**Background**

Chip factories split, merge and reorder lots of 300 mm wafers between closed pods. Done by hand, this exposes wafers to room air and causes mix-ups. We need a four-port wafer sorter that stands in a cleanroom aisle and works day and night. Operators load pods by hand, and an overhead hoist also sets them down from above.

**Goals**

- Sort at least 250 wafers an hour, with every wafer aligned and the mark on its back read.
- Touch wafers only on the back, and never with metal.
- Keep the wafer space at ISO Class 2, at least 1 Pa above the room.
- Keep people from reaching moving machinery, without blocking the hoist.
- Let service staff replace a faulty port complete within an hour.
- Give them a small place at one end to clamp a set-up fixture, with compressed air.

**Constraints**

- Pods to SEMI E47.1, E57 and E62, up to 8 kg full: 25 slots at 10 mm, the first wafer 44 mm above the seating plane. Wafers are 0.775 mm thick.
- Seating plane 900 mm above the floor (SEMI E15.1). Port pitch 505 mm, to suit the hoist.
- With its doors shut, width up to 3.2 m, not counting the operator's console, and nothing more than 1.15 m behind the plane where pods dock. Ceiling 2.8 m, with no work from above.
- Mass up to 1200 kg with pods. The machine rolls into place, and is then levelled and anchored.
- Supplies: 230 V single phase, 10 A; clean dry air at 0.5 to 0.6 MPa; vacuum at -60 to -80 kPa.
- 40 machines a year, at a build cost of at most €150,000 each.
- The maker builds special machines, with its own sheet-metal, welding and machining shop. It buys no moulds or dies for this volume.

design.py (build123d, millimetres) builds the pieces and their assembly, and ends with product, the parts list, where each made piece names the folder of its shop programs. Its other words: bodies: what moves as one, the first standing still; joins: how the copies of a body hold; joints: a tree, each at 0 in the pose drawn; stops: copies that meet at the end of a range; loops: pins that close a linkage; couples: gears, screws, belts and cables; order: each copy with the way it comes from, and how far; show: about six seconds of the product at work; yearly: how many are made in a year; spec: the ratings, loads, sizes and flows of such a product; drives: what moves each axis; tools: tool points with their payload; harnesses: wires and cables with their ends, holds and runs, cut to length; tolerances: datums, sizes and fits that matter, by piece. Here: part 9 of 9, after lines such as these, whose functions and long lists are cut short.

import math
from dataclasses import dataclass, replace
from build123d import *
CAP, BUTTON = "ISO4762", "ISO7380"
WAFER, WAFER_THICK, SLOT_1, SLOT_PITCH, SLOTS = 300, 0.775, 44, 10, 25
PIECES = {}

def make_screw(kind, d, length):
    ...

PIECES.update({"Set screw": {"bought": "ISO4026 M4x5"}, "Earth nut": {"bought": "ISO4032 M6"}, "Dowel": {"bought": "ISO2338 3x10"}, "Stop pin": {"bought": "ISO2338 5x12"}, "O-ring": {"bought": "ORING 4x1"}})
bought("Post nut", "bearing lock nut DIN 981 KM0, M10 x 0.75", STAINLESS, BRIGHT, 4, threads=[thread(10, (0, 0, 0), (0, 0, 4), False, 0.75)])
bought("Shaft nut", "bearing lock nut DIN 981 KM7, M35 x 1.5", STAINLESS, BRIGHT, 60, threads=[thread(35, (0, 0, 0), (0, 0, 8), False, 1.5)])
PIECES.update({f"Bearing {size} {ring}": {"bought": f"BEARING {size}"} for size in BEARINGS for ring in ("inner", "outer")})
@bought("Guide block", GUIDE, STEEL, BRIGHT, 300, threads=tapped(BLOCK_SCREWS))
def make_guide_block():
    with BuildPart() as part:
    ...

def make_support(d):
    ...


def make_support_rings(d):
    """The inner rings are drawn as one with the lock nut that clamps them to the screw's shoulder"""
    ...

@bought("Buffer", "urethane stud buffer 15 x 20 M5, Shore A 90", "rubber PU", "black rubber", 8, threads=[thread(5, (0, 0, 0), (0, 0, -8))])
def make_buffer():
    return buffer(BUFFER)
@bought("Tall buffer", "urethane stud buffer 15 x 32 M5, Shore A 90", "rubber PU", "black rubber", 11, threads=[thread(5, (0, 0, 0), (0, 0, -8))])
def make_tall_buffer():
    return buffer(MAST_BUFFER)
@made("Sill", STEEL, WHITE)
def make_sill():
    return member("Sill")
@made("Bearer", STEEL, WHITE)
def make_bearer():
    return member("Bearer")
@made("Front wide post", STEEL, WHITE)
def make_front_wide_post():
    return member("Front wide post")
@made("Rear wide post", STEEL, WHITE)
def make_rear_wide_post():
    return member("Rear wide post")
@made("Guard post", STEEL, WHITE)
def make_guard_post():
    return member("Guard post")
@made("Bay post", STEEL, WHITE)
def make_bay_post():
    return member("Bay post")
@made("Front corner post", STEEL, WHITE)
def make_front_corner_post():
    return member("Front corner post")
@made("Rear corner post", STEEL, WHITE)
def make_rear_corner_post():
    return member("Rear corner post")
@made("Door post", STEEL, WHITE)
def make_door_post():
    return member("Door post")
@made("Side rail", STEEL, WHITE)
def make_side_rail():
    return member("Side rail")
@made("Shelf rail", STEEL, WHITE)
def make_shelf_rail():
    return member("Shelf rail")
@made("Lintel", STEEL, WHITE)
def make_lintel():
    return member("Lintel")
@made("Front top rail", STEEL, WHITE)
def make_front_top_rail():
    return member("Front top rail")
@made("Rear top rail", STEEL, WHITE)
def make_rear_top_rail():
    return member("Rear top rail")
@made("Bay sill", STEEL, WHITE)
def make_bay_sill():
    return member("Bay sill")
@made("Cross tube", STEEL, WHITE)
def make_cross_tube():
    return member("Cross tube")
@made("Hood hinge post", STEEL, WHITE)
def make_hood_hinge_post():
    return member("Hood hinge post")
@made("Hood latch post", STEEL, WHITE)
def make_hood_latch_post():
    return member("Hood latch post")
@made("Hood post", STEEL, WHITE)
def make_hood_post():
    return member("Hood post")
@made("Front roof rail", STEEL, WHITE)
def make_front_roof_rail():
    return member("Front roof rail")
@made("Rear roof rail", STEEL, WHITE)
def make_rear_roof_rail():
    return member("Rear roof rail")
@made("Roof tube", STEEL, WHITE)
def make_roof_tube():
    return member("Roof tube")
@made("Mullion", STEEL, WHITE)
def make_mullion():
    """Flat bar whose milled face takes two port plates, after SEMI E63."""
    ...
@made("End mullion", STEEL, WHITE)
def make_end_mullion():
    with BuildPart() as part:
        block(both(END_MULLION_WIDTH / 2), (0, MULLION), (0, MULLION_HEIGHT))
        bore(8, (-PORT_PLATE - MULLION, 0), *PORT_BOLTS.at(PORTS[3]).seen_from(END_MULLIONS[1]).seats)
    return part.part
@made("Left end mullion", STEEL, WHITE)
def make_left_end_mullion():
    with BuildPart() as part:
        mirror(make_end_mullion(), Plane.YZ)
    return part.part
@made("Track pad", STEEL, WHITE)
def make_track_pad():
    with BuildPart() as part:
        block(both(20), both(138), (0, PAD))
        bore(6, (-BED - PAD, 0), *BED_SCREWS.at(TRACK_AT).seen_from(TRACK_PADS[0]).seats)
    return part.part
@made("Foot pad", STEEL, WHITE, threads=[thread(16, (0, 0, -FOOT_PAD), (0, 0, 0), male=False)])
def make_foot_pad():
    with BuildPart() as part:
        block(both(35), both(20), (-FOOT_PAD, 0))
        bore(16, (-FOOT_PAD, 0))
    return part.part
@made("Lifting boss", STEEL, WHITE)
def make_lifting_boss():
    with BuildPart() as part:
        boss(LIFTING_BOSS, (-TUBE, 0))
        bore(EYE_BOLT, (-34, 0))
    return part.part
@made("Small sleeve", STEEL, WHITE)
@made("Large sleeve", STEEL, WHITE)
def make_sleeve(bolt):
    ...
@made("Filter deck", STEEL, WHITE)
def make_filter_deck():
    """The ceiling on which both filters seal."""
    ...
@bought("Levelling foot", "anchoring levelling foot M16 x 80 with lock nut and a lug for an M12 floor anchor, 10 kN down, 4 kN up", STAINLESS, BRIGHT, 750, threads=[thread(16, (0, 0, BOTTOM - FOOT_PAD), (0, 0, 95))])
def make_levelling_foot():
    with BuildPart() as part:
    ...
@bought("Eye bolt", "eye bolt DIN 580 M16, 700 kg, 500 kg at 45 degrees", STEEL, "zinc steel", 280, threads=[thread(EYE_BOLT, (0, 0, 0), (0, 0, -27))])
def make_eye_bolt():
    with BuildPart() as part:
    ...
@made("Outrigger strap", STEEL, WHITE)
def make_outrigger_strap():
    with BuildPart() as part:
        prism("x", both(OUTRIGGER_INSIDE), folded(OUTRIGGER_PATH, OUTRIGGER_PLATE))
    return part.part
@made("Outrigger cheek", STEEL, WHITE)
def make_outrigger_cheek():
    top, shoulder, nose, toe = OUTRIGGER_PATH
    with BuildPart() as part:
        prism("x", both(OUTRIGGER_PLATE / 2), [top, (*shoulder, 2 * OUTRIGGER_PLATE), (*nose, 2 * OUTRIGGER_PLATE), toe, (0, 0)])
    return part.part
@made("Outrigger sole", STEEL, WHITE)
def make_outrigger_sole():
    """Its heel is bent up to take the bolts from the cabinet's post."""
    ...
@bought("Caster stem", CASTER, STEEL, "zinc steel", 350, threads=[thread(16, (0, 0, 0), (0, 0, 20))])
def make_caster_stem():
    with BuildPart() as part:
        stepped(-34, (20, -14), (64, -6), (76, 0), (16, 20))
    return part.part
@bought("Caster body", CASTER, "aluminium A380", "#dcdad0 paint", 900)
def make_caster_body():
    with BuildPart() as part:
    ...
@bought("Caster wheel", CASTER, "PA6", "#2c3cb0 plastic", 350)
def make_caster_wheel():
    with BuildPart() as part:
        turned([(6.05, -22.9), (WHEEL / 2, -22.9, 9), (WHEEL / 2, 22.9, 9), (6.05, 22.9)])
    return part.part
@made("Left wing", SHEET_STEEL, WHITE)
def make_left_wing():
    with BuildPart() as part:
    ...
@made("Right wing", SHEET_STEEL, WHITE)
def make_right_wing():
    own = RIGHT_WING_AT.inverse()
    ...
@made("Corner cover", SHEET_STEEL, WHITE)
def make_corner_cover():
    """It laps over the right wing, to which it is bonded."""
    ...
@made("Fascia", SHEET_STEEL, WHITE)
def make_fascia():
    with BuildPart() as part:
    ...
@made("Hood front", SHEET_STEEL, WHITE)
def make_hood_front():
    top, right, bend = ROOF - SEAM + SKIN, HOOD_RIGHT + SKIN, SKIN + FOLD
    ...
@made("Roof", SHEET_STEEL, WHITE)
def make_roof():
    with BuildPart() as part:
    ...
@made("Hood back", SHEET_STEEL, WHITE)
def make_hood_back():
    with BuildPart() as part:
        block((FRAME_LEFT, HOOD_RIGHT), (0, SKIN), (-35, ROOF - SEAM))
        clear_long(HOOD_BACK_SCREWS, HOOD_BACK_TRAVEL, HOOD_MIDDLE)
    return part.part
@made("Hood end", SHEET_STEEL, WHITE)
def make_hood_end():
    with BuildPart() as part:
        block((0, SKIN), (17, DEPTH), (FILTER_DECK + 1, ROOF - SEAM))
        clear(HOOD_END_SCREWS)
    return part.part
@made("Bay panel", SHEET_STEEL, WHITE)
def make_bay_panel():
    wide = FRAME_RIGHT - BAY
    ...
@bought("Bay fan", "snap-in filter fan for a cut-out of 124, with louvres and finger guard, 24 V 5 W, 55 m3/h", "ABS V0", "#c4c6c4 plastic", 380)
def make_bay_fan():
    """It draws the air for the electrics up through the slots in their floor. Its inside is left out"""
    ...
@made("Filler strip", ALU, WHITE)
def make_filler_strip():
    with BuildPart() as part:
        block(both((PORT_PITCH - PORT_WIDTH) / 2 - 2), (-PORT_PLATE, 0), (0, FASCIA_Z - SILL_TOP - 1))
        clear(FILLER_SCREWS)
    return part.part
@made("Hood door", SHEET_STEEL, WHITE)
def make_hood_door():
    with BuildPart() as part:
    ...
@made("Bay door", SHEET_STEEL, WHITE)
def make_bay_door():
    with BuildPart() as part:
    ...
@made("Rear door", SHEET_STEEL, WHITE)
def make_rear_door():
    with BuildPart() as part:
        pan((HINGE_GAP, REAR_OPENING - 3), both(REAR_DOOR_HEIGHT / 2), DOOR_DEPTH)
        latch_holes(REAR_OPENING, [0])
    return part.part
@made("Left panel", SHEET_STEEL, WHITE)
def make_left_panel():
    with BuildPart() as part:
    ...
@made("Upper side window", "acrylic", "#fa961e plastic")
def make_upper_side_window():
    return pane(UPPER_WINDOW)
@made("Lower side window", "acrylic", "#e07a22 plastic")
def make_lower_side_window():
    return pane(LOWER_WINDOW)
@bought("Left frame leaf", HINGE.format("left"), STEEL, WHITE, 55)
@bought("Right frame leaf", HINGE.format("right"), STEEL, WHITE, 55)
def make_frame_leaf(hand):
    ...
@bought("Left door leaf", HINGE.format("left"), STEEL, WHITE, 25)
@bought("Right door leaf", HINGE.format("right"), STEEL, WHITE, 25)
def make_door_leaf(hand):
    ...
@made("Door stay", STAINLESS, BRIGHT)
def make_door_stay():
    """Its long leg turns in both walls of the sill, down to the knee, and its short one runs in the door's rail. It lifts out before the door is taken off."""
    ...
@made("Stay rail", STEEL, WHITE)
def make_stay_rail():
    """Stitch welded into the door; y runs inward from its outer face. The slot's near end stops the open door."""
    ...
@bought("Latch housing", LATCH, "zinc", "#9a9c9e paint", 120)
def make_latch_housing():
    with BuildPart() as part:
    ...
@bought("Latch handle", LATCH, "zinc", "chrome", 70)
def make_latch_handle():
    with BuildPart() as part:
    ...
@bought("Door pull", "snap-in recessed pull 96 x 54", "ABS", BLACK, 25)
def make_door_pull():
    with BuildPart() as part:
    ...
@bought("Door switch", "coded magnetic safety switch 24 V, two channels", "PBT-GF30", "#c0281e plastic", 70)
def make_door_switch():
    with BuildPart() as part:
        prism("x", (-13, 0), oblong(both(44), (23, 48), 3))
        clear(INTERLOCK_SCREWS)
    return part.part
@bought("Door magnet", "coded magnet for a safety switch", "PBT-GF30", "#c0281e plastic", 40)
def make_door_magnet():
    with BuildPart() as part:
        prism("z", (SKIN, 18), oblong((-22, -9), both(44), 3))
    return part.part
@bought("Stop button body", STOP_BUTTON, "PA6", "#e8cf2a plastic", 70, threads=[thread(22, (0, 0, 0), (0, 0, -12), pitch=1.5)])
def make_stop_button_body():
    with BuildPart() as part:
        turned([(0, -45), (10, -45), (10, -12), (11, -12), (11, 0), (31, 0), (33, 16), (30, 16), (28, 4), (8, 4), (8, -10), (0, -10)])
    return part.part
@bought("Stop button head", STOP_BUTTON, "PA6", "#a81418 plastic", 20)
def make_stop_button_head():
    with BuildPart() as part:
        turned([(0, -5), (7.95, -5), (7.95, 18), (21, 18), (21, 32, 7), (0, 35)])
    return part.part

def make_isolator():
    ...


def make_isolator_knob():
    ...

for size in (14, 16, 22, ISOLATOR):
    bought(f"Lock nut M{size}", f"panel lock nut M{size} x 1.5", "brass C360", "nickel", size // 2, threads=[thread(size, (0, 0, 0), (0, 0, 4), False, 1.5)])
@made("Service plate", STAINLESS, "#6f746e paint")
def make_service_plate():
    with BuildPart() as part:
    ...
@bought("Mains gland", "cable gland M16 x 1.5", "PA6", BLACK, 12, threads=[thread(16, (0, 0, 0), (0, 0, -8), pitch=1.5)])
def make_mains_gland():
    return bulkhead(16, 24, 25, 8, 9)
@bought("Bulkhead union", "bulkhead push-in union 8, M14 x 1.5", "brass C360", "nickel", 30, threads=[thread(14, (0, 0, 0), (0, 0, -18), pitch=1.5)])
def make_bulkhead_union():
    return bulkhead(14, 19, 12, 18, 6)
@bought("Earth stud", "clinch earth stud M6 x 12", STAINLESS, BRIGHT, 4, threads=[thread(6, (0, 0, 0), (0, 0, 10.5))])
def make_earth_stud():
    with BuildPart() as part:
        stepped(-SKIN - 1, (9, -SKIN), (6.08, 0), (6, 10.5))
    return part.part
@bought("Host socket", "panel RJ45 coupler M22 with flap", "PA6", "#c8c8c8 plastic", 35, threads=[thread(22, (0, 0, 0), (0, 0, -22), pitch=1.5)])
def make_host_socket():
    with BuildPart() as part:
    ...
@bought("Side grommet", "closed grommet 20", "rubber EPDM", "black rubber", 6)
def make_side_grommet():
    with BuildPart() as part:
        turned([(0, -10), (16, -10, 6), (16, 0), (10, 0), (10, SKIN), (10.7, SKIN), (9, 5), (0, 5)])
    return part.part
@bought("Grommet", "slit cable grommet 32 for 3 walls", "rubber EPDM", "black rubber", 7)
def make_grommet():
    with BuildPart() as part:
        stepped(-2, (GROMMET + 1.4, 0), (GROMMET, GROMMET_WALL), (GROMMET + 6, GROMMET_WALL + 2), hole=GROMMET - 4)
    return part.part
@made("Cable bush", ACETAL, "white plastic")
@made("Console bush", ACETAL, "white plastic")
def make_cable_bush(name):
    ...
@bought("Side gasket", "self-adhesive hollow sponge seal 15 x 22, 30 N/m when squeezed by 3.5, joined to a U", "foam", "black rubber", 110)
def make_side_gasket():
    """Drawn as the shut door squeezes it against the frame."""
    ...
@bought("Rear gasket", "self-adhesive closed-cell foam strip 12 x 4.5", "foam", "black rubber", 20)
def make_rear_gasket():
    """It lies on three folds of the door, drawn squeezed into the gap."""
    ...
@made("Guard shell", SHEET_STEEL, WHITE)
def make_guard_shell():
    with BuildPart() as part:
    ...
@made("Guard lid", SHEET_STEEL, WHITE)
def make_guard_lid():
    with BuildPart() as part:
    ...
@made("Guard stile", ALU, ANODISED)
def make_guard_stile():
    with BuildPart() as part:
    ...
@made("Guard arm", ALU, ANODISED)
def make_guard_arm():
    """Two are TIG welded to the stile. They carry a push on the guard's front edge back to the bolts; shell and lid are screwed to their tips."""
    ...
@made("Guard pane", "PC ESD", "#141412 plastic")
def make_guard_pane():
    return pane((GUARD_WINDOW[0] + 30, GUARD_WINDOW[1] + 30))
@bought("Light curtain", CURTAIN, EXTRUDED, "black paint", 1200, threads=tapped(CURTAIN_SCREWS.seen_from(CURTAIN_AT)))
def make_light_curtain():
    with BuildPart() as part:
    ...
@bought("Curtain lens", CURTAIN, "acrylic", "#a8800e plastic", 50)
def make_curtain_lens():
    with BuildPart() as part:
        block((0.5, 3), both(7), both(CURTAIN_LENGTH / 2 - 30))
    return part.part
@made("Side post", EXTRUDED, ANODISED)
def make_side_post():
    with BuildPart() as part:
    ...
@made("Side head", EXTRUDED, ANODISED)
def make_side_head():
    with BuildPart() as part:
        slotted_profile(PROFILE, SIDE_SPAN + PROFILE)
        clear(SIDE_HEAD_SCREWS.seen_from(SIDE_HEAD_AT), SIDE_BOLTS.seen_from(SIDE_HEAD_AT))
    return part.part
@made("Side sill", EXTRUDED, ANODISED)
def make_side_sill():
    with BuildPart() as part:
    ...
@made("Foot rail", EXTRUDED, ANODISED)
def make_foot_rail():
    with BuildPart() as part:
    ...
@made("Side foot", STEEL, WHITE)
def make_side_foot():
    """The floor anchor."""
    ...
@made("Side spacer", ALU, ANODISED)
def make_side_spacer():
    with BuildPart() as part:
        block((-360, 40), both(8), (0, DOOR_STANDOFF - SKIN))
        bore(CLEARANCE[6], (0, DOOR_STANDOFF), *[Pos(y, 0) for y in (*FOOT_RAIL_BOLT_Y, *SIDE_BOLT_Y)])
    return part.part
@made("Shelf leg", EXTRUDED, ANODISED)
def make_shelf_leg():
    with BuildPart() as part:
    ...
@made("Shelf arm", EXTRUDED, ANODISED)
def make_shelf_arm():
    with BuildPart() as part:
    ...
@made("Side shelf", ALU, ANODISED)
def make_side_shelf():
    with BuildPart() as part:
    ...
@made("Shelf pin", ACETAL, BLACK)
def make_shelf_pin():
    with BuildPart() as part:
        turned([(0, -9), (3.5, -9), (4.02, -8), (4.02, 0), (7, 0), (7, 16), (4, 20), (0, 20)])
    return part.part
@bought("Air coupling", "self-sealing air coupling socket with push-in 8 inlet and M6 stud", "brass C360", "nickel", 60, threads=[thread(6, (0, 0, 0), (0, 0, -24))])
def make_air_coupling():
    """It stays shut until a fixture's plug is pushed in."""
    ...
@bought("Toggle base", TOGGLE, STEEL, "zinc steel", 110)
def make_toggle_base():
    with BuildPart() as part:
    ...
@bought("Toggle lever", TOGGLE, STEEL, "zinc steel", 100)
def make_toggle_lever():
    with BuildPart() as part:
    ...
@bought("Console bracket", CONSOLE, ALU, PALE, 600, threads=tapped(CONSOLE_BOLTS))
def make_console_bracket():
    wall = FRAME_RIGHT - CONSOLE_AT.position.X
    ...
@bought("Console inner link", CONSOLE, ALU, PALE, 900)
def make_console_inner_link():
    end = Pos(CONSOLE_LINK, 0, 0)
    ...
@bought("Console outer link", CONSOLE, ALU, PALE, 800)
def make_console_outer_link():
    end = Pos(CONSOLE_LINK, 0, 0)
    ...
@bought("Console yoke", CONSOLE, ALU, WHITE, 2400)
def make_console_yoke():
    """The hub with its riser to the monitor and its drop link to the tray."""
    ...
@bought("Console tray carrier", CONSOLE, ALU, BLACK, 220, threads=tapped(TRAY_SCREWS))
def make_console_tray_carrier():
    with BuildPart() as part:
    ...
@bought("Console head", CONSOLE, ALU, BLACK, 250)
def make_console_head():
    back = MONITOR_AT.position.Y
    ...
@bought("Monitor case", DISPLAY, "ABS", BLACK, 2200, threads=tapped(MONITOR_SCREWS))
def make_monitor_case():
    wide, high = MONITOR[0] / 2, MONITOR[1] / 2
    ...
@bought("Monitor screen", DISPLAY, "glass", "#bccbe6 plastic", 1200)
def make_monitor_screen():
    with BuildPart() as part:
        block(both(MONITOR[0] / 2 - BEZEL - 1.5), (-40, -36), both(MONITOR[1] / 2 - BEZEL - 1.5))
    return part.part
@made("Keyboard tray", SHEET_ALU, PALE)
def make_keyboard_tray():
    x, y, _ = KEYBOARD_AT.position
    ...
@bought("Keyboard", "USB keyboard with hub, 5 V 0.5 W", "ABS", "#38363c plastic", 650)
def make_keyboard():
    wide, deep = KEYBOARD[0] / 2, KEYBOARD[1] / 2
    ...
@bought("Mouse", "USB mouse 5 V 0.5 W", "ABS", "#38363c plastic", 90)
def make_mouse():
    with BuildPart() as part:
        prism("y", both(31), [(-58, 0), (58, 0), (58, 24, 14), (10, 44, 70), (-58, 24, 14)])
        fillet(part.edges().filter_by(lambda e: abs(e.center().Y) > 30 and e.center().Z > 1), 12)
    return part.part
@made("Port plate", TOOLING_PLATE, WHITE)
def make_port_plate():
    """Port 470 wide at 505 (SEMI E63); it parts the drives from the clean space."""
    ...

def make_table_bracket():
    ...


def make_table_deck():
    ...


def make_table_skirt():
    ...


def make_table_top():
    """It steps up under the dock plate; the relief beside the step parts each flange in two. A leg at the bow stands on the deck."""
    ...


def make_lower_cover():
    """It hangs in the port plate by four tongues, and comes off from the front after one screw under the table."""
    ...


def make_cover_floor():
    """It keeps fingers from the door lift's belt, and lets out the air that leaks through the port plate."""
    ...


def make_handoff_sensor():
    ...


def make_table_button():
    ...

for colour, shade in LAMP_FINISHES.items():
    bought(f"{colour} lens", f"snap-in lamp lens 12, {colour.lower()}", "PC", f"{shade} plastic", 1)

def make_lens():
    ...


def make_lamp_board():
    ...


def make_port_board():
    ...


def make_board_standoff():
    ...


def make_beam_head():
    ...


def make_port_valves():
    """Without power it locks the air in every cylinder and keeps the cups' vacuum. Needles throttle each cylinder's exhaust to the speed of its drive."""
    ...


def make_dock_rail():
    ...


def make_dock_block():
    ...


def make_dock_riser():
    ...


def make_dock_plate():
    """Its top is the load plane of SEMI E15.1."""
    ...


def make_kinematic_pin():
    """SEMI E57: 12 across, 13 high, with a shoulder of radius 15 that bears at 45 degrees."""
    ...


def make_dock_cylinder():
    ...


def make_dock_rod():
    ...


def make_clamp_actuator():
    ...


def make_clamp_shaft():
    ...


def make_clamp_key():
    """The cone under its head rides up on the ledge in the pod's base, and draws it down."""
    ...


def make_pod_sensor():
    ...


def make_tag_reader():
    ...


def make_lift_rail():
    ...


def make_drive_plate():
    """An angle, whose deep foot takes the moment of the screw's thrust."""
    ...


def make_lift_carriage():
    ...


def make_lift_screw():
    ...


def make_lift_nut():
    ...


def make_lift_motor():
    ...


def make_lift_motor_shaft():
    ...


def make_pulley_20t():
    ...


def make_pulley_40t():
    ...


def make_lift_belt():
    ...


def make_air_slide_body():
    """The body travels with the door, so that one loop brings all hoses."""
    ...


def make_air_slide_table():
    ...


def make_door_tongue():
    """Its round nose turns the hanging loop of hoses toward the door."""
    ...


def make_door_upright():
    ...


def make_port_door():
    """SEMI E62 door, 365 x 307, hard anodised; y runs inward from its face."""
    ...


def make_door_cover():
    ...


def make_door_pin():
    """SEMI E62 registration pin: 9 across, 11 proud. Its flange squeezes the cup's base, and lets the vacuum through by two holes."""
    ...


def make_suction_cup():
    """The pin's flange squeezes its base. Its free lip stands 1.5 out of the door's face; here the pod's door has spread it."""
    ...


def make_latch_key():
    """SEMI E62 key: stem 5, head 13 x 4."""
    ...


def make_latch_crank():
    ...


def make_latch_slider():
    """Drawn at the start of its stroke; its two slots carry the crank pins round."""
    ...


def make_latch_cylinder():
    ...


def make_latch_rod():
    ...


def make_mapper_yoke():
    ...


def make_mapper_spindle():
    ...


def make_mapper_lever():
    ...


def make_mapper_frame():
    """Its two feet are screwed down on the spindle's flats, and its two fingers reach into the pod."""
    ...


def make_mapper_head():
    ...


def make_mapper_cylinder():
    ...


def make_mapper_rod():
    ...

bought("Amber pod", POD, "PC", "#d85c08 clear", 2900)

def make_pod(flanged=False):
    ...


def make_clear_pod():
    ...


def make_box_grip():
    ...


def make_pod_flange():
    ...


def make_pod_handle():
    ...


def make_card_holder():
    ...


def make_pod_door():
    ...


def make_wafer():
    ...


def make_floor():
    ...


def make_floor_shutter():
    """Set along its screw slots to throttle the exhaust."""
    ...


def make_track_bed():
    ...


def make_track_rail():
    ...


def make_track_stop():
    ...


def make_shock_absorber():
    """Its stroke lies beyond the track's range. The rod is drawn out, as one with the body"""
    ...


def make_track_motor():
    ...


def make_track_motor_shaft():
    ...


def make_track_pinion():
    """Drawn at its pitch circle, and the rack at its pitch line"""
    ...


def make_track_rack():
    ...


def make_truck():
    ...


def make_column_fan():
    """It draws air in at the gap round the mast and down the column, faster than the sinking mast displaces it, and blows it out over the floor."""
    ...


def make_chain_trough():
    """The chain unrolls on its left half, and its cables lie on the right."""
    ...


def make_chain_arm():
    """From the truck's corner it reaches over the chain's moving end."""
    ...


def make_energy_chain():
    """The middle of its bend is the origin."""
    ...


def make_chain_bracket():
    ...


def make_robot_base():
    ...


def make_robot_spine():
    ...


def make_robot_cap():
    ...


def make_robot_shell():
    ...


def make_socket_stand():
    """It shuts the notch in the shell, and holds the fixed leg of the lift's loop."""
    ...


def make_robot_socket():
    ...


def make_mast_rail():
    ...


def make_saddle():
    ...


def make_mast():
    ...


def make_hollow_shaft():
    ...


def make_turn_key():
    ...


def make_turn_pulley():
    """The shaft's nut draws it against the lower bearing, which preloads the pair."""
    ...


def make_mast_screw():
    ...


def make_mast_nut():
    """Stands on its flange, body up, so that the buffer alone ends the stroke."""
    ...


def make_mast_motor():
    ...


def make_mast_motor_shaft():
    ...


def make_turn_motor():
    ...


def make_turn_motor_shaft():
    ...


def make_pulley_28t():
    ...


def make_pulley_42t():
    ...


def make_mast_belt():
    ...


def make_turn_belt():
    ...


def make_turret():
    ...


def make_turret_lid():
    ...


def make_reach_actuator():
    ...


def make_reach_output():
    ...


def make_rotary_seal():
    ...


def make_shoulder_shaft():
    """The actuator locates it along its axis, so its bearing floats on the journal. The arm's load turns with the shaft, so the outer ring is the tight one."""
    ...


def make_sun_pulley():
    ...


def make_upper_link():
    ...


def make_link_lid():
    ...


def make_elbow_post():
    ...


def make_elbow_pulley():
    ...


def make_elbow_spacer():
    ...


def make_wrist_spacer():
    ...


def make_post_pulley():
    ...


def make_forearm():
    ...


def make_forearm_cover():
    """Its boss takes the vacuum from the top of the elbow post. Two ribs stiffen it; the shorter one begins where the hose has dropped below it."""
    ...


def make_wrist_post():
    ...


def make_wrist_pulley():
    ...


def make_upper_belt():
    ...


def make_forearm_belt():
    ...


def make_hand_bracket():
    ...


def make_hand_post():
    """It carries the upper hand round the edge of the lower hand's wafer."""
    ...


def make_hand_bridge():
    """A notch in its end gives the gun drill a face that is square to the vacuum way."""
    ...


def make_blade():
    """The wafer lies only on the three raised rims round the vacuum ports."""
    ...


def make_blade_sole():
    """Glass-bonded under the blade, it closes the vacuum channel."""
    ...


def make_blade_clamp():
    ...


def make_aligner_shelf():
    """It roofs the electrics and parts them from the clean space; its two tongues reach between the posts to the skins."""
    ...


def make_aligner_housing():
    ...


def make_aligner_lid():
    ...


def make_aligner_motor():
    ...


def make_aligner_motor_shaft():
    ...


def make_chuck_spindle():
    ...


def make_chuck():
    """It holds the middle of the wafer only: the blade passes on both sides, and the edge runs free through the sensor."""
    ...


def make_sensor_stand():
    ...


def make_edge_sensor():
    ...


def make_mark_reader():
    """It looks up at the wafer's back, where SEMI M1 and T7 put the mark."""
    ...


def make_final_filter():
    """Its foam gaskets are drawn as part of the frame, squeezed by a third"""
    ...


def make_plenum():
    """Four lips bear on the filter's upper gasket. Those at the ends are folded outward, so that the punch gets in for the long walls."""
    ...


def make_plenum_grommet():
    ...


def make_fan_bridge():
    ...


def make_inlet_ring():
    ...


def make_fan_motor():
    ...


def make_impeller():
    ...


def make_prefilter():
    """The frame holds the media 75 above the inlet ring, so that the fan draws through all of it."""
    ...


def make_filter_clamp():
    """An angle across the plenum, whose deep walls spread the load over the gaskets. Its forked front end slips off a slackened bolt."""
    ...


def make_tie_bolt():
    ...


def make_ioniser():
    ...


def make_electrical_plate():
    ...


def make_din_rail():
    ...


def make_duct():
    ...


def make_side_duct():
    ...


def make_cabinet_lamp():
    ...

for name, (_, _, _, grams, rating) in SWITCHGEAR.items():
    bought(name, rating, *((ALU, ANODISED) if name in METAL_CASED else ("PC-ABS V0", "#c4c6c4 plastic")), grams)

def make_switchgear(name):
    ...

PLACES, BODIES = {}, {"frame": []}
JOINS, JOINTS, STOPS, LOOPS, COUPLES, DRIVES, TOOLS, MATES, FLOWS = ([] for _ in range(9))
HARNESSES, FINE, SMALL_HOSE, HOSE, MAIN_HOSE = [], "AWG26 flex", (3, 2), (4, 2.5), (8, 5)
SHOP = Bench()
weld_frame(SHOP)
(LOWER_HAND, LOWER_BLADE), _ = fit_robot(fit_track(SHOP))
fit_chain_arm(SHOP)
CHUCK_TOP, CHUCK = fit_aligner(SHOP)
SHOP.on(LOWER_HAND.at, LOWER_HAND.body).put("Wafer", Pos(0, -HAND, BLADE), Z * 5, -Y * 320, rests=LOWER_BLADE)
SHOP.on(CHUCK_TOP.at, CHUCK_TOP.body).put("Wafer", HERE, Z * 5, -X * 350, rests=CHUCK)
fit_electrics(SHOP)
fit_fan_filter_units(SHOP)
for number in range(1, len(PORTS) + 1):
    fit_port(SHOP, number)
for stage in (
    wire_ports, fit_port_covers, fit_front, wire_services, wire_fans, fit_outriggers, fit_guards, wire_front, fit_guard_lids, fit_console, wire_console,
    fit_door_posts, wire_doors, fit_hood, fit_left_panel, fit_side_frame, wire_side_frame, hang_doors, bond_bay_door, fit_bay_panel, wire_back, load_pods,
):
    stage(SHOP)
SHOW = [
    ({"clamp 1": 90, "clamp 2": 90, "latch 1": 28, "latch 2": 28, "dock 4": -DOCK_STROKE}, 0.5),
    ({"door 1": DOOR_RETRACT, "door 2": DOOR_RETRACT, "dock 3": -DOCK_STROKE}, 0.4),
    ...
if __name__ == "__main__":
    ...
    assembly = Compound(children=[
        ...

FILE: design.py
        *[at * piece for piece in [make_table_bracket()] for at in PLACES["Table bracket"]],  # Table bracket
        *[at * piece for piece in [make_table_deck()] for at in PLACES["Table deck"]],  # Table deck
        *[at * piece for piece in [make_table_skirt()] for at in PLACES["Table skirt"]],  # Table skirt
        *[at * piece for piece in [make_table_top()] for at in PLACES["Table top"]],  # Table top
        *[at * piece for piece in [make_lower_cover()] for at in PLACES["Lower cover"]],  # Lower cover
        *[at * piece for piece in [make_cover_floor()] for at in PLACES["Cover floor"]],  # Cover floor
        *[at * piece for piece in [make_handoff_sensor()] for at in PLACES["Handoff sensor"]],  # Handoff sensor
        *[at * piece for piece in [make_table_button()] for at in PLACES["Table button"]],  # Table button
        *[at * piece for piece in [make_table_button()] for at in PLACES["Reset button"]],  # Reset button
        *[at * piece for piece in [make_lens()] for at in PLACES["Smoked lens"]],  # Smoked lens
        *[at * piece for piece in [make_lens()] for at in PLACES["Amber lens"]],  # Amber lens
        *[at * piece for piece in [make_lens()] for at in PLACES["Grey lens"]],  # Grey lens
        *[at * piece for piece in [make_lens()] for at in PLACES["White lens"]],  # White lens
        *[at * piece for piece in [make_lens()] for at in PLACES["Green lens"]],  # Green lens
        *[at * piece for piece in [make_lens()] for at in PLACES["Red lens"]],  # Red lens
        *[at * piece for piece in [make_lamp_board()] for at in PLACES["Lamp board"]],  # Lamp board
        *[at * piece for piece in [make_port_board()] for at in PLACES["Port board"]],  # Port board
        *[at * piece for piece in [make_board_standoff()] for at in PLACES["Board standoff"]],  # Board standoff
        *[at * piece for piece in [make_beam_head()] for at in PLACES["Beam head"]],  # Beam head
        *[at * piece for piece in [make_port_valves()] for at in PLACES["Port valves"]],  # Port valves
        *[at * piece for piece in [make_dock_rail()] for at in PLACES["Dock rail"]],  # Dock rail
        *[at * piece for piece in [make_dock_block()] for at in PLACES["Dock block"]],  # Dock block
        *[at * piece for piece in [make_dock_riser()] for at in PLACES["Dock riser"]],  # Dock riser
        *[at * piece for piece in [make_dock_plate()] for at in PLACES["Dock plate"]],  # Dock plate
        *[at * piece for piece in [make_kinematic_pin()] for at in PLACES["Kinematic pin"]],  # Kinematic pin
        *[at * piece for piece in [make_dock_cylinder()] for at in PLACES["Dock cylinder"]],  # Dock cylinder
        *[at * piece for piece in [make_dock_rod()] for at in PLACES["Dock rod"]],  # Dock rod
        *[at * piece for piece in [make_clamp_actuator()] for at in PLACES["Clamp actuator"]],  # Clamp actuator
        *[at * piece for piece in [make_clamp_shaft()] for at in PLACES["Clamp shaft"]],  # Clamp shaft
        *[at * piece for piece in [make_clamp_key()] for at in PLACES["Clamp key"]],  # Clamp key
        *[at * piece for piece in [make_pod_sensor()] for at in PLACES["Pod sensor"]],  # Pod sensor
        *[at * piece for piece in [make_tag_reader()] for at in PLACES["Tag reader"]],  # Tag reader
        *[at * piece for piece in [make_lift_rail()] for at in PLACES["Lift rail"]],  # Lift rail
        *[at * piece for piece in [make_drive_plate()] for at in PLACES["Drive plate"]],  # Drive plate
        *[at * piece for piece in [make_lift_carriage()] for at in PLACES["Lift carriage"]],  # Lift carriage
        *[at * piece for piece in [make_lift_screw()] for at in PLACES["Lift screw"]],  # Lift screw
        *[at * piece for piece in [make_support(8)] for at in PLACES["Lift support"]],  # Lift support
        *[at * piece for piece in [make_support_rings(8)] for at in PLACES["Lift support rings"]],  # Lift support rings
        *[at * piece for piece in [make_lift_nut()] for at in PLACES["Lift nut"]],  # Lift nut
        *[at * piece for piece in [make_lift_motor()] for at in PLACES["Lift motor"]],  # Lift motor
        *[at * piece for piece in [make_lift_motor_shaft()] for at in PLACES["Lift motor shaft"]],  # Lift motor shaft
        *[at * piece for piece in [make_pulley_20t()] for at in PLACES["Pulley 20T"]],  # Pulley 20T
        *[at * piece for piece in [make_pulley_40t()] for at in PLACES["Pulley 40T"]],  # Pulley 40T
        *[at * piece for piece in [make_lift_belt()] for at in PLACES["Lift belt"]],  # Lift belt
        *[at * piece for piece in [make_air_slide_body()] for at in PLACES["Air slide body"]],  # Air slide body
        *[at * piece for piece in [make_air_slide_table()] for at in PLACES["Air slide table"]],  # Air slide table
        *[at * piece for piece in [make_door_tongue()] for at in PLACES["Door tongue"]],  # Door tongue
        *[at * piece for piece in [make_door_upright()] for at in PLACES["Door upright"]],  # Door upright
        *[at * piece for piece in [make_port_door()] for at in PLACES["Port door"]],  # Port door
        *[at * piece for piece in [make_door_cover()] for at in PLACES["Door cover"]],  # Door cover
        *[at * piece for piece in [make_door_pin()] for at in PLACES["Door pin"]],  # Door pin
        *[at * piece for piece in [make_suction_cup()] for at in PLACES["Suction cup"]],  # Suction cup
        *[at * piece for piece in [make_latch_key()] for at in PLACES["Latch key"]],  # Latch key
        *[at * piece for piece in [make_latch_crank()] for at in PLACES["Latch crank"]],  # Latch crank
        *[at * piece for piece in [make_latch_slider()] for at in PLACES["Latch slider"]],  # Latch slider
        *[at * piece for piece in [make_latch_cylinder()] for at in PLACES["Latch cylinder"]],  # Latch cylinder
        *[at * piece for piece in [make_latch_rod()] for at in PLACES["Latch rod"]],  # Latch rod
        *[at * piece for piece in [make_mapper_yoke()] for at in PLACES["Mapper yoke"]],  # Mapper yoke
        *[at * piece for piece in [make_mapper_spindle()] for at in PLACES["Mapper spindle"]],  # Mapper spindle
        *[at * piece for piece in [make_mapper_lever()] for at in PLACES["Mapper lever"]],  # Mapper lever
        *[at * piece for piece in [make_mapper_frame()] for at in PLACES["Mapper frame"]],  # Mapper frame
        *[at * piece for piece in [make_mapper_head()] for at in PLACES["Mapper head"]],  # Mapper head
        *[at * piece for piece in [make_mapper_cylinder()] for at in PLACES["Mapper cylinder"]],  # Mapper cylinder
        *[at * piece for piece in [make_mapper_rod()] for at in PLACES["Mapper rod"]],  # Mapper rod
        *[at * piece for piece in [make_pod()] for at in PLACES["Amber pod"]],  # Amber pod
        *[at * piece for piece in [make_pod(flanged=True)] for at in PLACES["Black pod"]],  # Black pod
        *[at * piece for piece in [make_clear_pod()] for at in PLACES["Clear pod"]],  # Clear pod
        *[at * piece for piece in [make_box_grip()] for at in PLACES["Box grip"]],  # Box grip
        *[at * piece for piece in [make_pod_flange()] for at in PLACES["Pod flange"]],  # Pod flange
        *[at * piece for piece in [make_pod_handle()] for at in PLACES["Pod handle"]],  # Pod handle
        *[at * piece for piece in [make_card_holder()] for at in PLACES["Card holder"]],  # Card holder
        *[at * piece for piece in [make_pod_door()] for at in PLACES["Pod door"]],  # Pod door
        *[at * piece for piece in [make_wafer()] for at in PLACES["Wafer"]],  # Wafer
        *[at * piece for piece in [make_floor()] for at in PLACES["Floor"]],  # Floor
        *[at * piece for piece in [make_floor_shutter()] for at in PLACES["Floor shutter"]],  # Floor shutter
        *[at * piece for piece in [make_track_bed()] for at in PLACES["Track bed"]],  # Track bed
        *[at * piece for piece in [make_track_rail()] for at in PLACES["Track rail"]],  # Track rail
        *[at * piece for piece in [make_track_stop()] for at in PLACES["Track stop"]],  # Track stop
        *[at * piece for piece in [make_shock_absorber()] for at in PLACES["Shock absorber"]],  # Shock absorber
        *[at * piece for piece in [make_track_motor()] for at in PLACES["Track motor"]],  # Track motor
        *[at * piece for piece in [make_track_motor_shaft()] for at in PLACES["Track motor shaft"]],  # Track motor shaft
        *[at * piece for piece in [make_track_pinion()] for at in PLACES["Track pinion"]],  # Track pinion
        *[at * piece for piece in [make_track_rack()] for at in PLACES["Track rack"]],  # Track rack
        *[at * piece for piece in [make_truck()] for at in PLACES["Truck"]],  # Truck
        *[at * piece for piece in [make_column_fan()] for at in PLACES["Column fan"]],  # Column fan
        *[at * piece for piece in [make_chain_trough()] for at in PLACES["Chain trough"]],  # Chain trough
        *[at * piece for piece in [make_chain_arm()] for at in PLACES["Chain arm"]],  # Chain arm
        *[at * piece for piece in [make_energy_chain()] for at in PLACES["Energy chain"]],  # Energy chain
        *[at * piece for piece in [make_chain_bracket()] for at in PLACES["Chain bracket"]],  # Chain bracket
        *[at * piece for piece in [make_robot_base()] for at in PLACES["Robot base"]],  # Robot base
        *[at * piece for piece in [make_robot_spine()] for at in PLACES["Robot spine"]],  # Robot spine
        *[at * piece for piece in [make_robot_cap()] for at in PLACES["Robot cap"]],  # Robot cap
        *[at * piece for piece in [make_robot_shell()] for at in PLACES["Robot shell"]],  # Robot shell
        *[at * piece for piece in [make_socket_stand()] for at in PLACES["Socket stand"]],  # Socket stand
        *[at * piece for piece in [make_robot_socket()] for at in PLACES["Robot socket"]],  # Robot socket
        *[at * piece for piece in [make_mast_rail()] for at in PLACES["Mast rail"]],  # Mast rail
        *[at * piece for piece in [make_saddle()] for at in PLACES["Saddle"]],  # Saddle
        *[at * piece for piece in [make_mast()] for at in PLACES["Mast"]],  # Mast
        *[at * piece for piece in [make_hollow_shaft()] for at in PLACES["Hollow shaft"]],  # Hollow shaft
        *[at * piece for piece in [make_turn_key()] for at in PLACES["Turn key"]],  # Turn key
        *[at * piece for piece in [make_turn_pulley()] for at in PLACES["Turn pulley"]],  # Turn pulley
        *[at * piece for piece in [make_mast_screw()] for at in PLACES["Mast screw"]],  # Mast screw
        *[at * piece for piece in [make_support(10)] for at in PLACES["Mast support"]],  # Mast support
        *[at * piece for piece in [make_support_rings(10)] for at in PLACES["Mast support rings"]],  # Mast support rings
        *[at * piece for piece in [make_mast_nut()] for at in PLACES["Mast nut"]],  # Mast nut
        *[at * piece for piece in [make_mast_motor()] for at in PLACES["Mast motor"]],  # Mast motor
        *[at * piece for piece in [make_mast_motor_shaft()] for at in PLACES["Mast motor shaft"]],  # Mast motor shaft
        *[at * piece for piece in [make_turn_motor()] for at in PLACES["Turn motor"]],  # Turn motor
        *[at * piece for piece in [make_turn_motor_shaft()] for at in PLACES["Turn motor shaft"]],  # Turn motor shaft
        *[at * piece for piece in [make_pulley_28t()] for at in PLACES["Pulley 28T"]],  # Pulley 28T
        *[at * piece for piece in [make_pulley_42t()] for at in PLACES["Pulley 42T"]],  # Pulley 42T
        *[at * piece for piece in [make_mast_belt()] for at in PLACES["Mast belt"]],  # Mast belt
        *[at * piece for piece in [make_turn_belt()] for at in PLACES["Turn belt"]],  # Turn belt
        *[at * piece for piece in [make_turret()] for at in PLACES["Turret"]],  # Turret
        *[at * piece for piece in [make_turret_lid()] for at in PLACES["Turret lid"]],  # Turret lid
        *[at * piece for piece in [make_reach_actuator()] for at in PLACES["Reach actuator"]],  # Reach actuator
        *[at * piece for piece in [make_reach_output()] for at in PLACES["Reach output"]],  # Reach output
        *[at * piece for piece in [make_rotary_seal()] for at in PLACES["Rotary seal"]],  # Rotary seal
        *[at * piece for piece in [make_shoulder_shaft()] for at in PLACES["Shoulder shaft"]],  # Shoulder shaft
        *[at * piece for piece in [make_sun_pulley()] for at in PLACES["Sun pulley"]],  # Sun pulley
        *[at * piece for piece in [make_upper_link()] for at in PLACES["Upper link"]],  # Upper link
        *[at * piece for piece in [make_link_lid()] for at in PLACES["Link lid"]],  # Link lid
        *[at * piece for piece in [make_elbow_post()] for at in PLACES["Elbow post"]],  # Elbow post
        *[at * piece for piece in [make_elbow_pulley()] for at in PLACES["Elbow pulley"]],  # Elbow pulley
        *[at * piece for piece in [make_elbow_spacer()] for at in PLACES["Elbow spacer"]],  # Elbow spacer
        *[at * piece for piece in [make_wrist_spacer()] for at in PLACES["Wrist spacer"]],  # Wrist spacer
        *[at * piece for piece in [make_post_pulley()] for at in PLACES["Post pulley"]],  # Post pulley
        *[at * piece for piece in [make_forearm()] for at in PLACES["Forearm"]],  # Forearm
        *[at * piece for piece in [make_forearm_cover()] for at in PLACES["Forearm cover"]],  # Forearm cover
        *[at * piece for piece in [make_wrist_post()] for at in PLACES["Wrist post"]],  # Wrist post
        *[at * piece for piece in [make_wrist_pulley()] for at in PLACES["Wrist pulley"]],  # Wrist pulley
        *[at * piece for piece in [make_upper_belt()] for at in PLACES["Upper belt"]],  # Upper belt
        *[at * piece for piece in [make_forearm_belt()] for at in PLACES["Forearm belt"]],  # Forearm belt
        *[at * piece for piece in [make_hand_bracket()] for at in PLACES["Hand bracket"]],  # Hand bracket
        *[at * piece for piece in [make_hand_post()] for at in PLACES["Hand post"]],  # Hand post
        *[at * piece for piece in [make_hand_bridge()] for at in PLACES["Hand bridge"]],  # Hand bridge
        *[at * piece for piece in [make_blade()] for at in PLACES["Blade"]],  # Blade
        *[at * piece for piece in [make_blade_sole()] for at in PLACES["Blade sole"]],  # Blade sole
        *[at * piece for piece in [make_blade_clamp()] for at in PLACES["Blade clamp"]],  # Blade clamp
        *[at * piece for piece in [make_aligner_shelf()] for at in PLACES["Aligner shelf"]],  # Aligner shelf
        *[at * piece for piece in [make_aligner_housing()] for at in PLACES["Aligner housing"]],  # Aligner housing
        *[at * piece for piece in [make_aligner_lid()] for at in PLACES["Aligner lid"]],  # Aligner lid
        *[at * piece for piece in [make_aligner_motor()] for at in PLACES["Aligner motor"]],  # Aligner motor
        *[at * piece for piece in [make_aligner_motor_shaft()] for at in PLACES["Aligner motor shaft"]],  # Aligner motor shaft
        *[at * piece for piece in [make_chuck_spindle()] for at in PLACES["Chuck spindle"]],  # Chuck spindle
        *[at * piece for piece in [make_chuck()] for at in PLACES["Chuck"]],  # Chuck
        *[at * piece for piece in [make_sensor_stand()] for at in PLACES["Sensor stand"]],  # Sensor stand
        *[at * piece for piece in [make_edge_sensor()] for at in PLACES["Edge sensor"]],  # Edge sensor
        *[at * piece for piece in [make_mark_reader()] for at in PLACES["Mark reader"]],  # Mark reader
        *[at * piece for piece in [make_final_filter()] for at in PLACES["Final filter"]],  # Final filter
        *[at * piece for piece in [make_plenum()] for at in PLACES["Plenum"]],  # Plenum
        *[at * piece for piece in [make_plenum_grommet()] for at in PLACES["Plenum grommet"]],  # Plenum grommet
        *[at * piece for piece in [make_fan_bridge()] for at in PLACES["Fan bridge"]],  # Fan bridge
        *[at * piece for piece in [make_inlet_ring()] for at in PLACES["Inlet ring"]],  # Inlet ring
        *[at * piece for piece in [make_fan_motor()] for at in PLACES["Fan motor"]],  # Fan motor
        *[at * piece for piece in [make_impeller()] for at in PLACES["Impeller"]],  # Impeller
        *[at * piece for piece in [make_prefilter()] for at in PLACES["Prefilter"]],  # Prefilter
        *[at * piece for piece in [make_filter_clamp()] for at in PLACES["Filter clamp"]],  # Filter clamp
        *[at * piece for piece in [make_tie_bolt()] for at in PLACES["Tie bolt"]],  # Tie bolt
        *[at * piece for piece in [make_ioniser()] for at in PLACES["Ioniser"]],  # Ioniser
        *[at * piece for piece in [make_electrical_plate()] for at in PLACES["Electrical plate"]],  # Electrical plate
        *[at * piece for piece in [make_din_rail()] for at in PLACES["DIN rail"]],  # DIN rail
        *[at * piece for piece in [make_duct()] for at in PLACES["Duct"]],  # Duct
        *[at * piece for piece in [make_side_duct()] for at in PLACES["Side duct"]],  # Side duct
        *[at * piece for piece in [make_cabinet_lamp()] for at in PLACES["Cabinet lamp"]],  # Cabinet lamp
        *[at * piece for piece in [make_isolator()] for at in PLACES["Isolator"]],  # Isolator
        *[at * piece for piece in [make_isolator_knob()] for at in PLACES["Isolator knob"]],  # Isolator knob
        *[at * piece for piece in [make_switchgear("Mains filter")] for at in PLACES["Mains filter"]],  # Mains filter
        *[at * piece for piece in [make_switchgear("Breaker")] for at in PLACES["Breaker"]],  # Breaker
        *[at * piece for piece in [make_switchgear("Contactor")] for at in PLACES["Contactor"]],  # Contactor
        *[at * piece for piece in [make_switchgear("Safety controller")] for at in PLACES["Safety controller"]],  # Safety controller
        *[at * piece for piece in [make_switchgear("Power supply")] for at in PLACES["Power supply"]],  # Power supply
        *[at * piece for piece in [make_switchgear("Pressure sensor")] for at in PLACES["Pressure sensor"]],  # Pressure sensor
        *[at * piece for piece in [make_switchgear("Robot drive")] for at in PLACES["Robot drive"]],  # Robot drive
        *[at * piece for piece in [make_switchgear("Port drive")] for at in PLACES["Port drive"]],  # Port drive
        *[at * piece for piece in [make_switchgear("Computer")] for at in PLACES["Computer"]],  # Computer
        *[at * piece for piece in [make_switchgear("Terminal strip")] for at in PLACES["Terminal strip"]],  # Terminal strip
        *[at * piece for piece in [make_switchgear("Vacuum valves")] for at in PLACES["Vacuum valves"]],  # Vacuum valves
        *[at * piece for piece in [make_switchgear("Air regulator")] for at in PLACES["Air regulator"]],  # Air regulator
        *[at * piece for piece in [make_screw(BUTTON, 3, 6)] for at in PLACES["Button screw M3x6"]],  # Button screw M3x6
        *[at * piece for piece in [make_screw(BUTTON, 3, 8)] for at in PLACES["Button screw M3x8"]],  # Button screw M3x8
        *[at * piece for piece in [make_screw(BUTTON, 3, 12)] for at in PLACES["Button screw M3x12"]],  # Button screw M3x12
        *[at * piece for piece in [make_screw(BUTTON, 4, 6)] for at in PLACES["Button screw M4x6"]],  # Button screw M4x6
        *[at * piece for piece in [make_screw(BUTTON, 4, 10)] for at in PLACES["Button screw M4x10"]],  # Button screw M4x10
        *[at * piece for piece in [make_screw(BUTTON, 4, 20)] for at in PLACES["Button screw M4x20"]],  # Button screw M4x20
        *[at * piece for piece in [make_screw(BUTTON, 4, 25)] for at in PLACES["Button screw M4x25"]],  # Button screw M4x25
        *[at * piece for piece in [make_screw(BUTTON, 5, 8)] for at in PLACES["Button screw M5x8"]],  # Button screw M5x8
        *[at * piece for piece in [make_screw(BUTTON, 6, 16)] for at in PLACES["Button screw M6x16"]],  # Button screw M6x16
        *[at * piece for piece in [make_screw(CAP, 3, 8)] for at in PLACES["Cap screw M3x8"]],  # Cap screw M3x8
        *[at * piece for piece in [make_screw(CAP, 3, 12)] for at in PLACES["Cap screw M3x12"]],  # Cap screw M3x12
        *[at * piece for piece in [make_screw(CAP, 3, 16)] for at in PLACES["Cap screw M3x16"]],  # Cap screw M3x16
        *[at * piece for piece in [make_screw(CAP, 3, 30)] for at in PLACES["Cap screw M3x30"]],  # Cap screw M3x30
        *[at * piece for piece in [make_screw(CAP, 4, 12)] for at in PLACES["Cap screw M4x12"]],  # Cap screw M4x12
        *[at * piece for piece in [make_screw(CAP, 4, 16)] for at in PLACES["Cap screw M4x16"]],  # Cap screw M4x16
        *[at * piece for piece in [make_screw(CAP, 4, 30)] for at in PLACES["Cap screw M4x30"]],  # Cap screw M4x30
        *[at * piece for piece in [make_screw(CAP, 5, 12)] for at in PLACES["Cap screw M5x12"]],  # Cap screw M5x12
        *[at * piece for piece in [make_screw(CAP, 5, 16)] for at in PLACES["Cap screw M5x16"]],  # Cap screw M5x16
        *[at * piece for piece in [make_screw(CAP, 5, 20)] for at in PLACES["Cap screw M5x20"]],  # Cap screw M5x20
        *[at * piece for piece in [make_screw(CAP, 6, 12)] for at in PLACES["Cap screw M6x12"]],  # Cap screw M6x12
        *[at * piece for piece in [make_screw(CAP, 6, 20)] for at in PLACES["Cap screw M6x20"]],  # Cap screw M6x20
        *[at * piece for piece in [make_screw(CAP, 6, 16)] for at in PLACES["Cap screw M6x16"]],  # Cap screw M6x16
        *[at * piece for piece in [make_screw(CAP, 6, 40)] for at in PLACES["Cap screw M6x40"]],  # Cap screw M6x40
        *[at * piece for piece in [make_screw(CAP, 6, 50)] for at in PLACES["Cap screw M6x50"]],  # Cap screw M6x50
        *[at * piece for piece in [make_screw(CAP, 6, 55)] for at in PLACES["Cap screw M6x55"]],  # Cap screw M6x55
        *[at * piece for piece in [make_screw(CAP, 8, 16)] for at in PLACES["Cap screw M8x16"]],  # Cap screw M8x16
        *[at * piece for piece in [make_screw(CAP, 8, 20)] for at in PLACES["Cap screw M8x20"]],  # Cap screw M8x20
        *[at * piece for piece in [make_screw(CAP, 8, 25)] for at in PLACES["Cap screw M8x25"]],  # Cap screw M8x25
        *[at * piece for piece in [make_screw(CAP, 8, 45)] for at in PLACES["Cap screw M8x45"]],  # Cap screw M8x45
        *[at * piece for piece in [make_screw(CAP, 8, 70)] for at in PLACES["Cap screw M8x70"]],  # Cap screw M8x70
        *[at * piece for piece in [make_screw(CAP, 8, 80)] for at in PLACES["Cap screw M8x80"]],  # Cap screw M8x80
        *[at * piece for piece in [make_screw(CAP, 12, 75)] for at in PLACES["Cap screw M12x75"]],  # Cap screw M12x75
    ])

product = {
    "name": "Four-port 300 mm wafer sorter",
    "yearly": 40,

    "pieces": PIECES,
    "bodies": BODIES,
    "joins": JOINS,
    "joints": JOINTS,
    "stops": STOPS,
    "loops": LOOPS,
    "couples": COUPLES,
    "drives": DRIVES,
    "tools": TOOLS,
    "order": SHOP.steps,
    "tolerances": {"together": [["Shoulder shaft", "Link lid"]]},  # each pair is screwed together on the bench, its two dowel holes are sized with one reamer, and it stays a pair
    "show": [{"move": move | {"fan 1": 360 * k, "fan 2": 360 * k}, "seconds": seconds} for k, (move, seconds) in enumerate(SHOW, 1)],
    # Supplies and loads, with the harness that reaches each
    #   230 V 10 A (mains cord): isolator on the right wing; then terminals (switched mains), mains filter, three breakers of 6 A (panel); earth to frame, service plate and bay door (their bonds, earth lead)
    #     breaker 1: two fans 170 W, whose speed the computer sets by the pressure sensor (fans, fan leads; pressure tube to the chamber, reference tube to the room)
    #     breaker 2: power supply
    #     breaker 3, both contactors: robot drive for track 400 W and lift 200 W with brakes, turn 100 W (track, robot) and chuck 50 W (aligner);
    #       port drive for four door lifts 100 W with brakes (port trunk)
    #   24 V 20 A, of which 15 A are drawn, through fuse terminals: computer, safety controller, drives' logic and brakes, pressure sensor, vacuum valves (panel); and by fuses of 2 A:
    #     ioniser, lamp (front riser), port boards (port trunk), edge sensor, mark reader (sensor supply), column fan (track), bay fan
    #     computer: drives (drive bus), port boards and fans (field bus), edge sensor, mark reader, host link; monitor, keyboard and mouse (their leads)
    #     each port board: valves, reed switches, pod sensors, mapper heads, tag reader, keys (loom); beam heads, lamp board, handoff sensor (head)
    #     safety controller: the light curtain (front riser) halts ports and robot alike, since an open port leads to the robot. It cuts the 24 V of the port valves and of the
    #       two reaches 30 W after 0.08 s (panel, track, robot: 0.5 mm2 and AWG22 behind 2.5 A), and takes the torque off both drives when they have braked, after 0.2 s
    #       Either stop button (front riser, rear buttons) or a door (door switches) does that too, opens both contactors and dumps the air;
    #       then only the reset button beside the rear doors (rear buttons) arms it again: the computer just reads its state
    #   Air 0.6 MPa (air inlet): regulator, port valves and side frame (port trunk), cylinders (loom; the docks' at 0.37 MPa), coupling (side hose)
    #   Vacuum -80 kPa (vacuum inlet): vacuum valves, blades (track, robot, link and forearm hoses), chuck (aligner); port valves, door cups (port trunk, loom, cups)
    "harnesses": HARNESSES,
    "spec": {
        "size": [3400, 1835, 2513],
        "grams": 1000000,
        "mates": MATES,
        "wafer": WAFER,
        "volts": 230,
        "watts": 1500,
        "flows": FLOWS,
    },
}
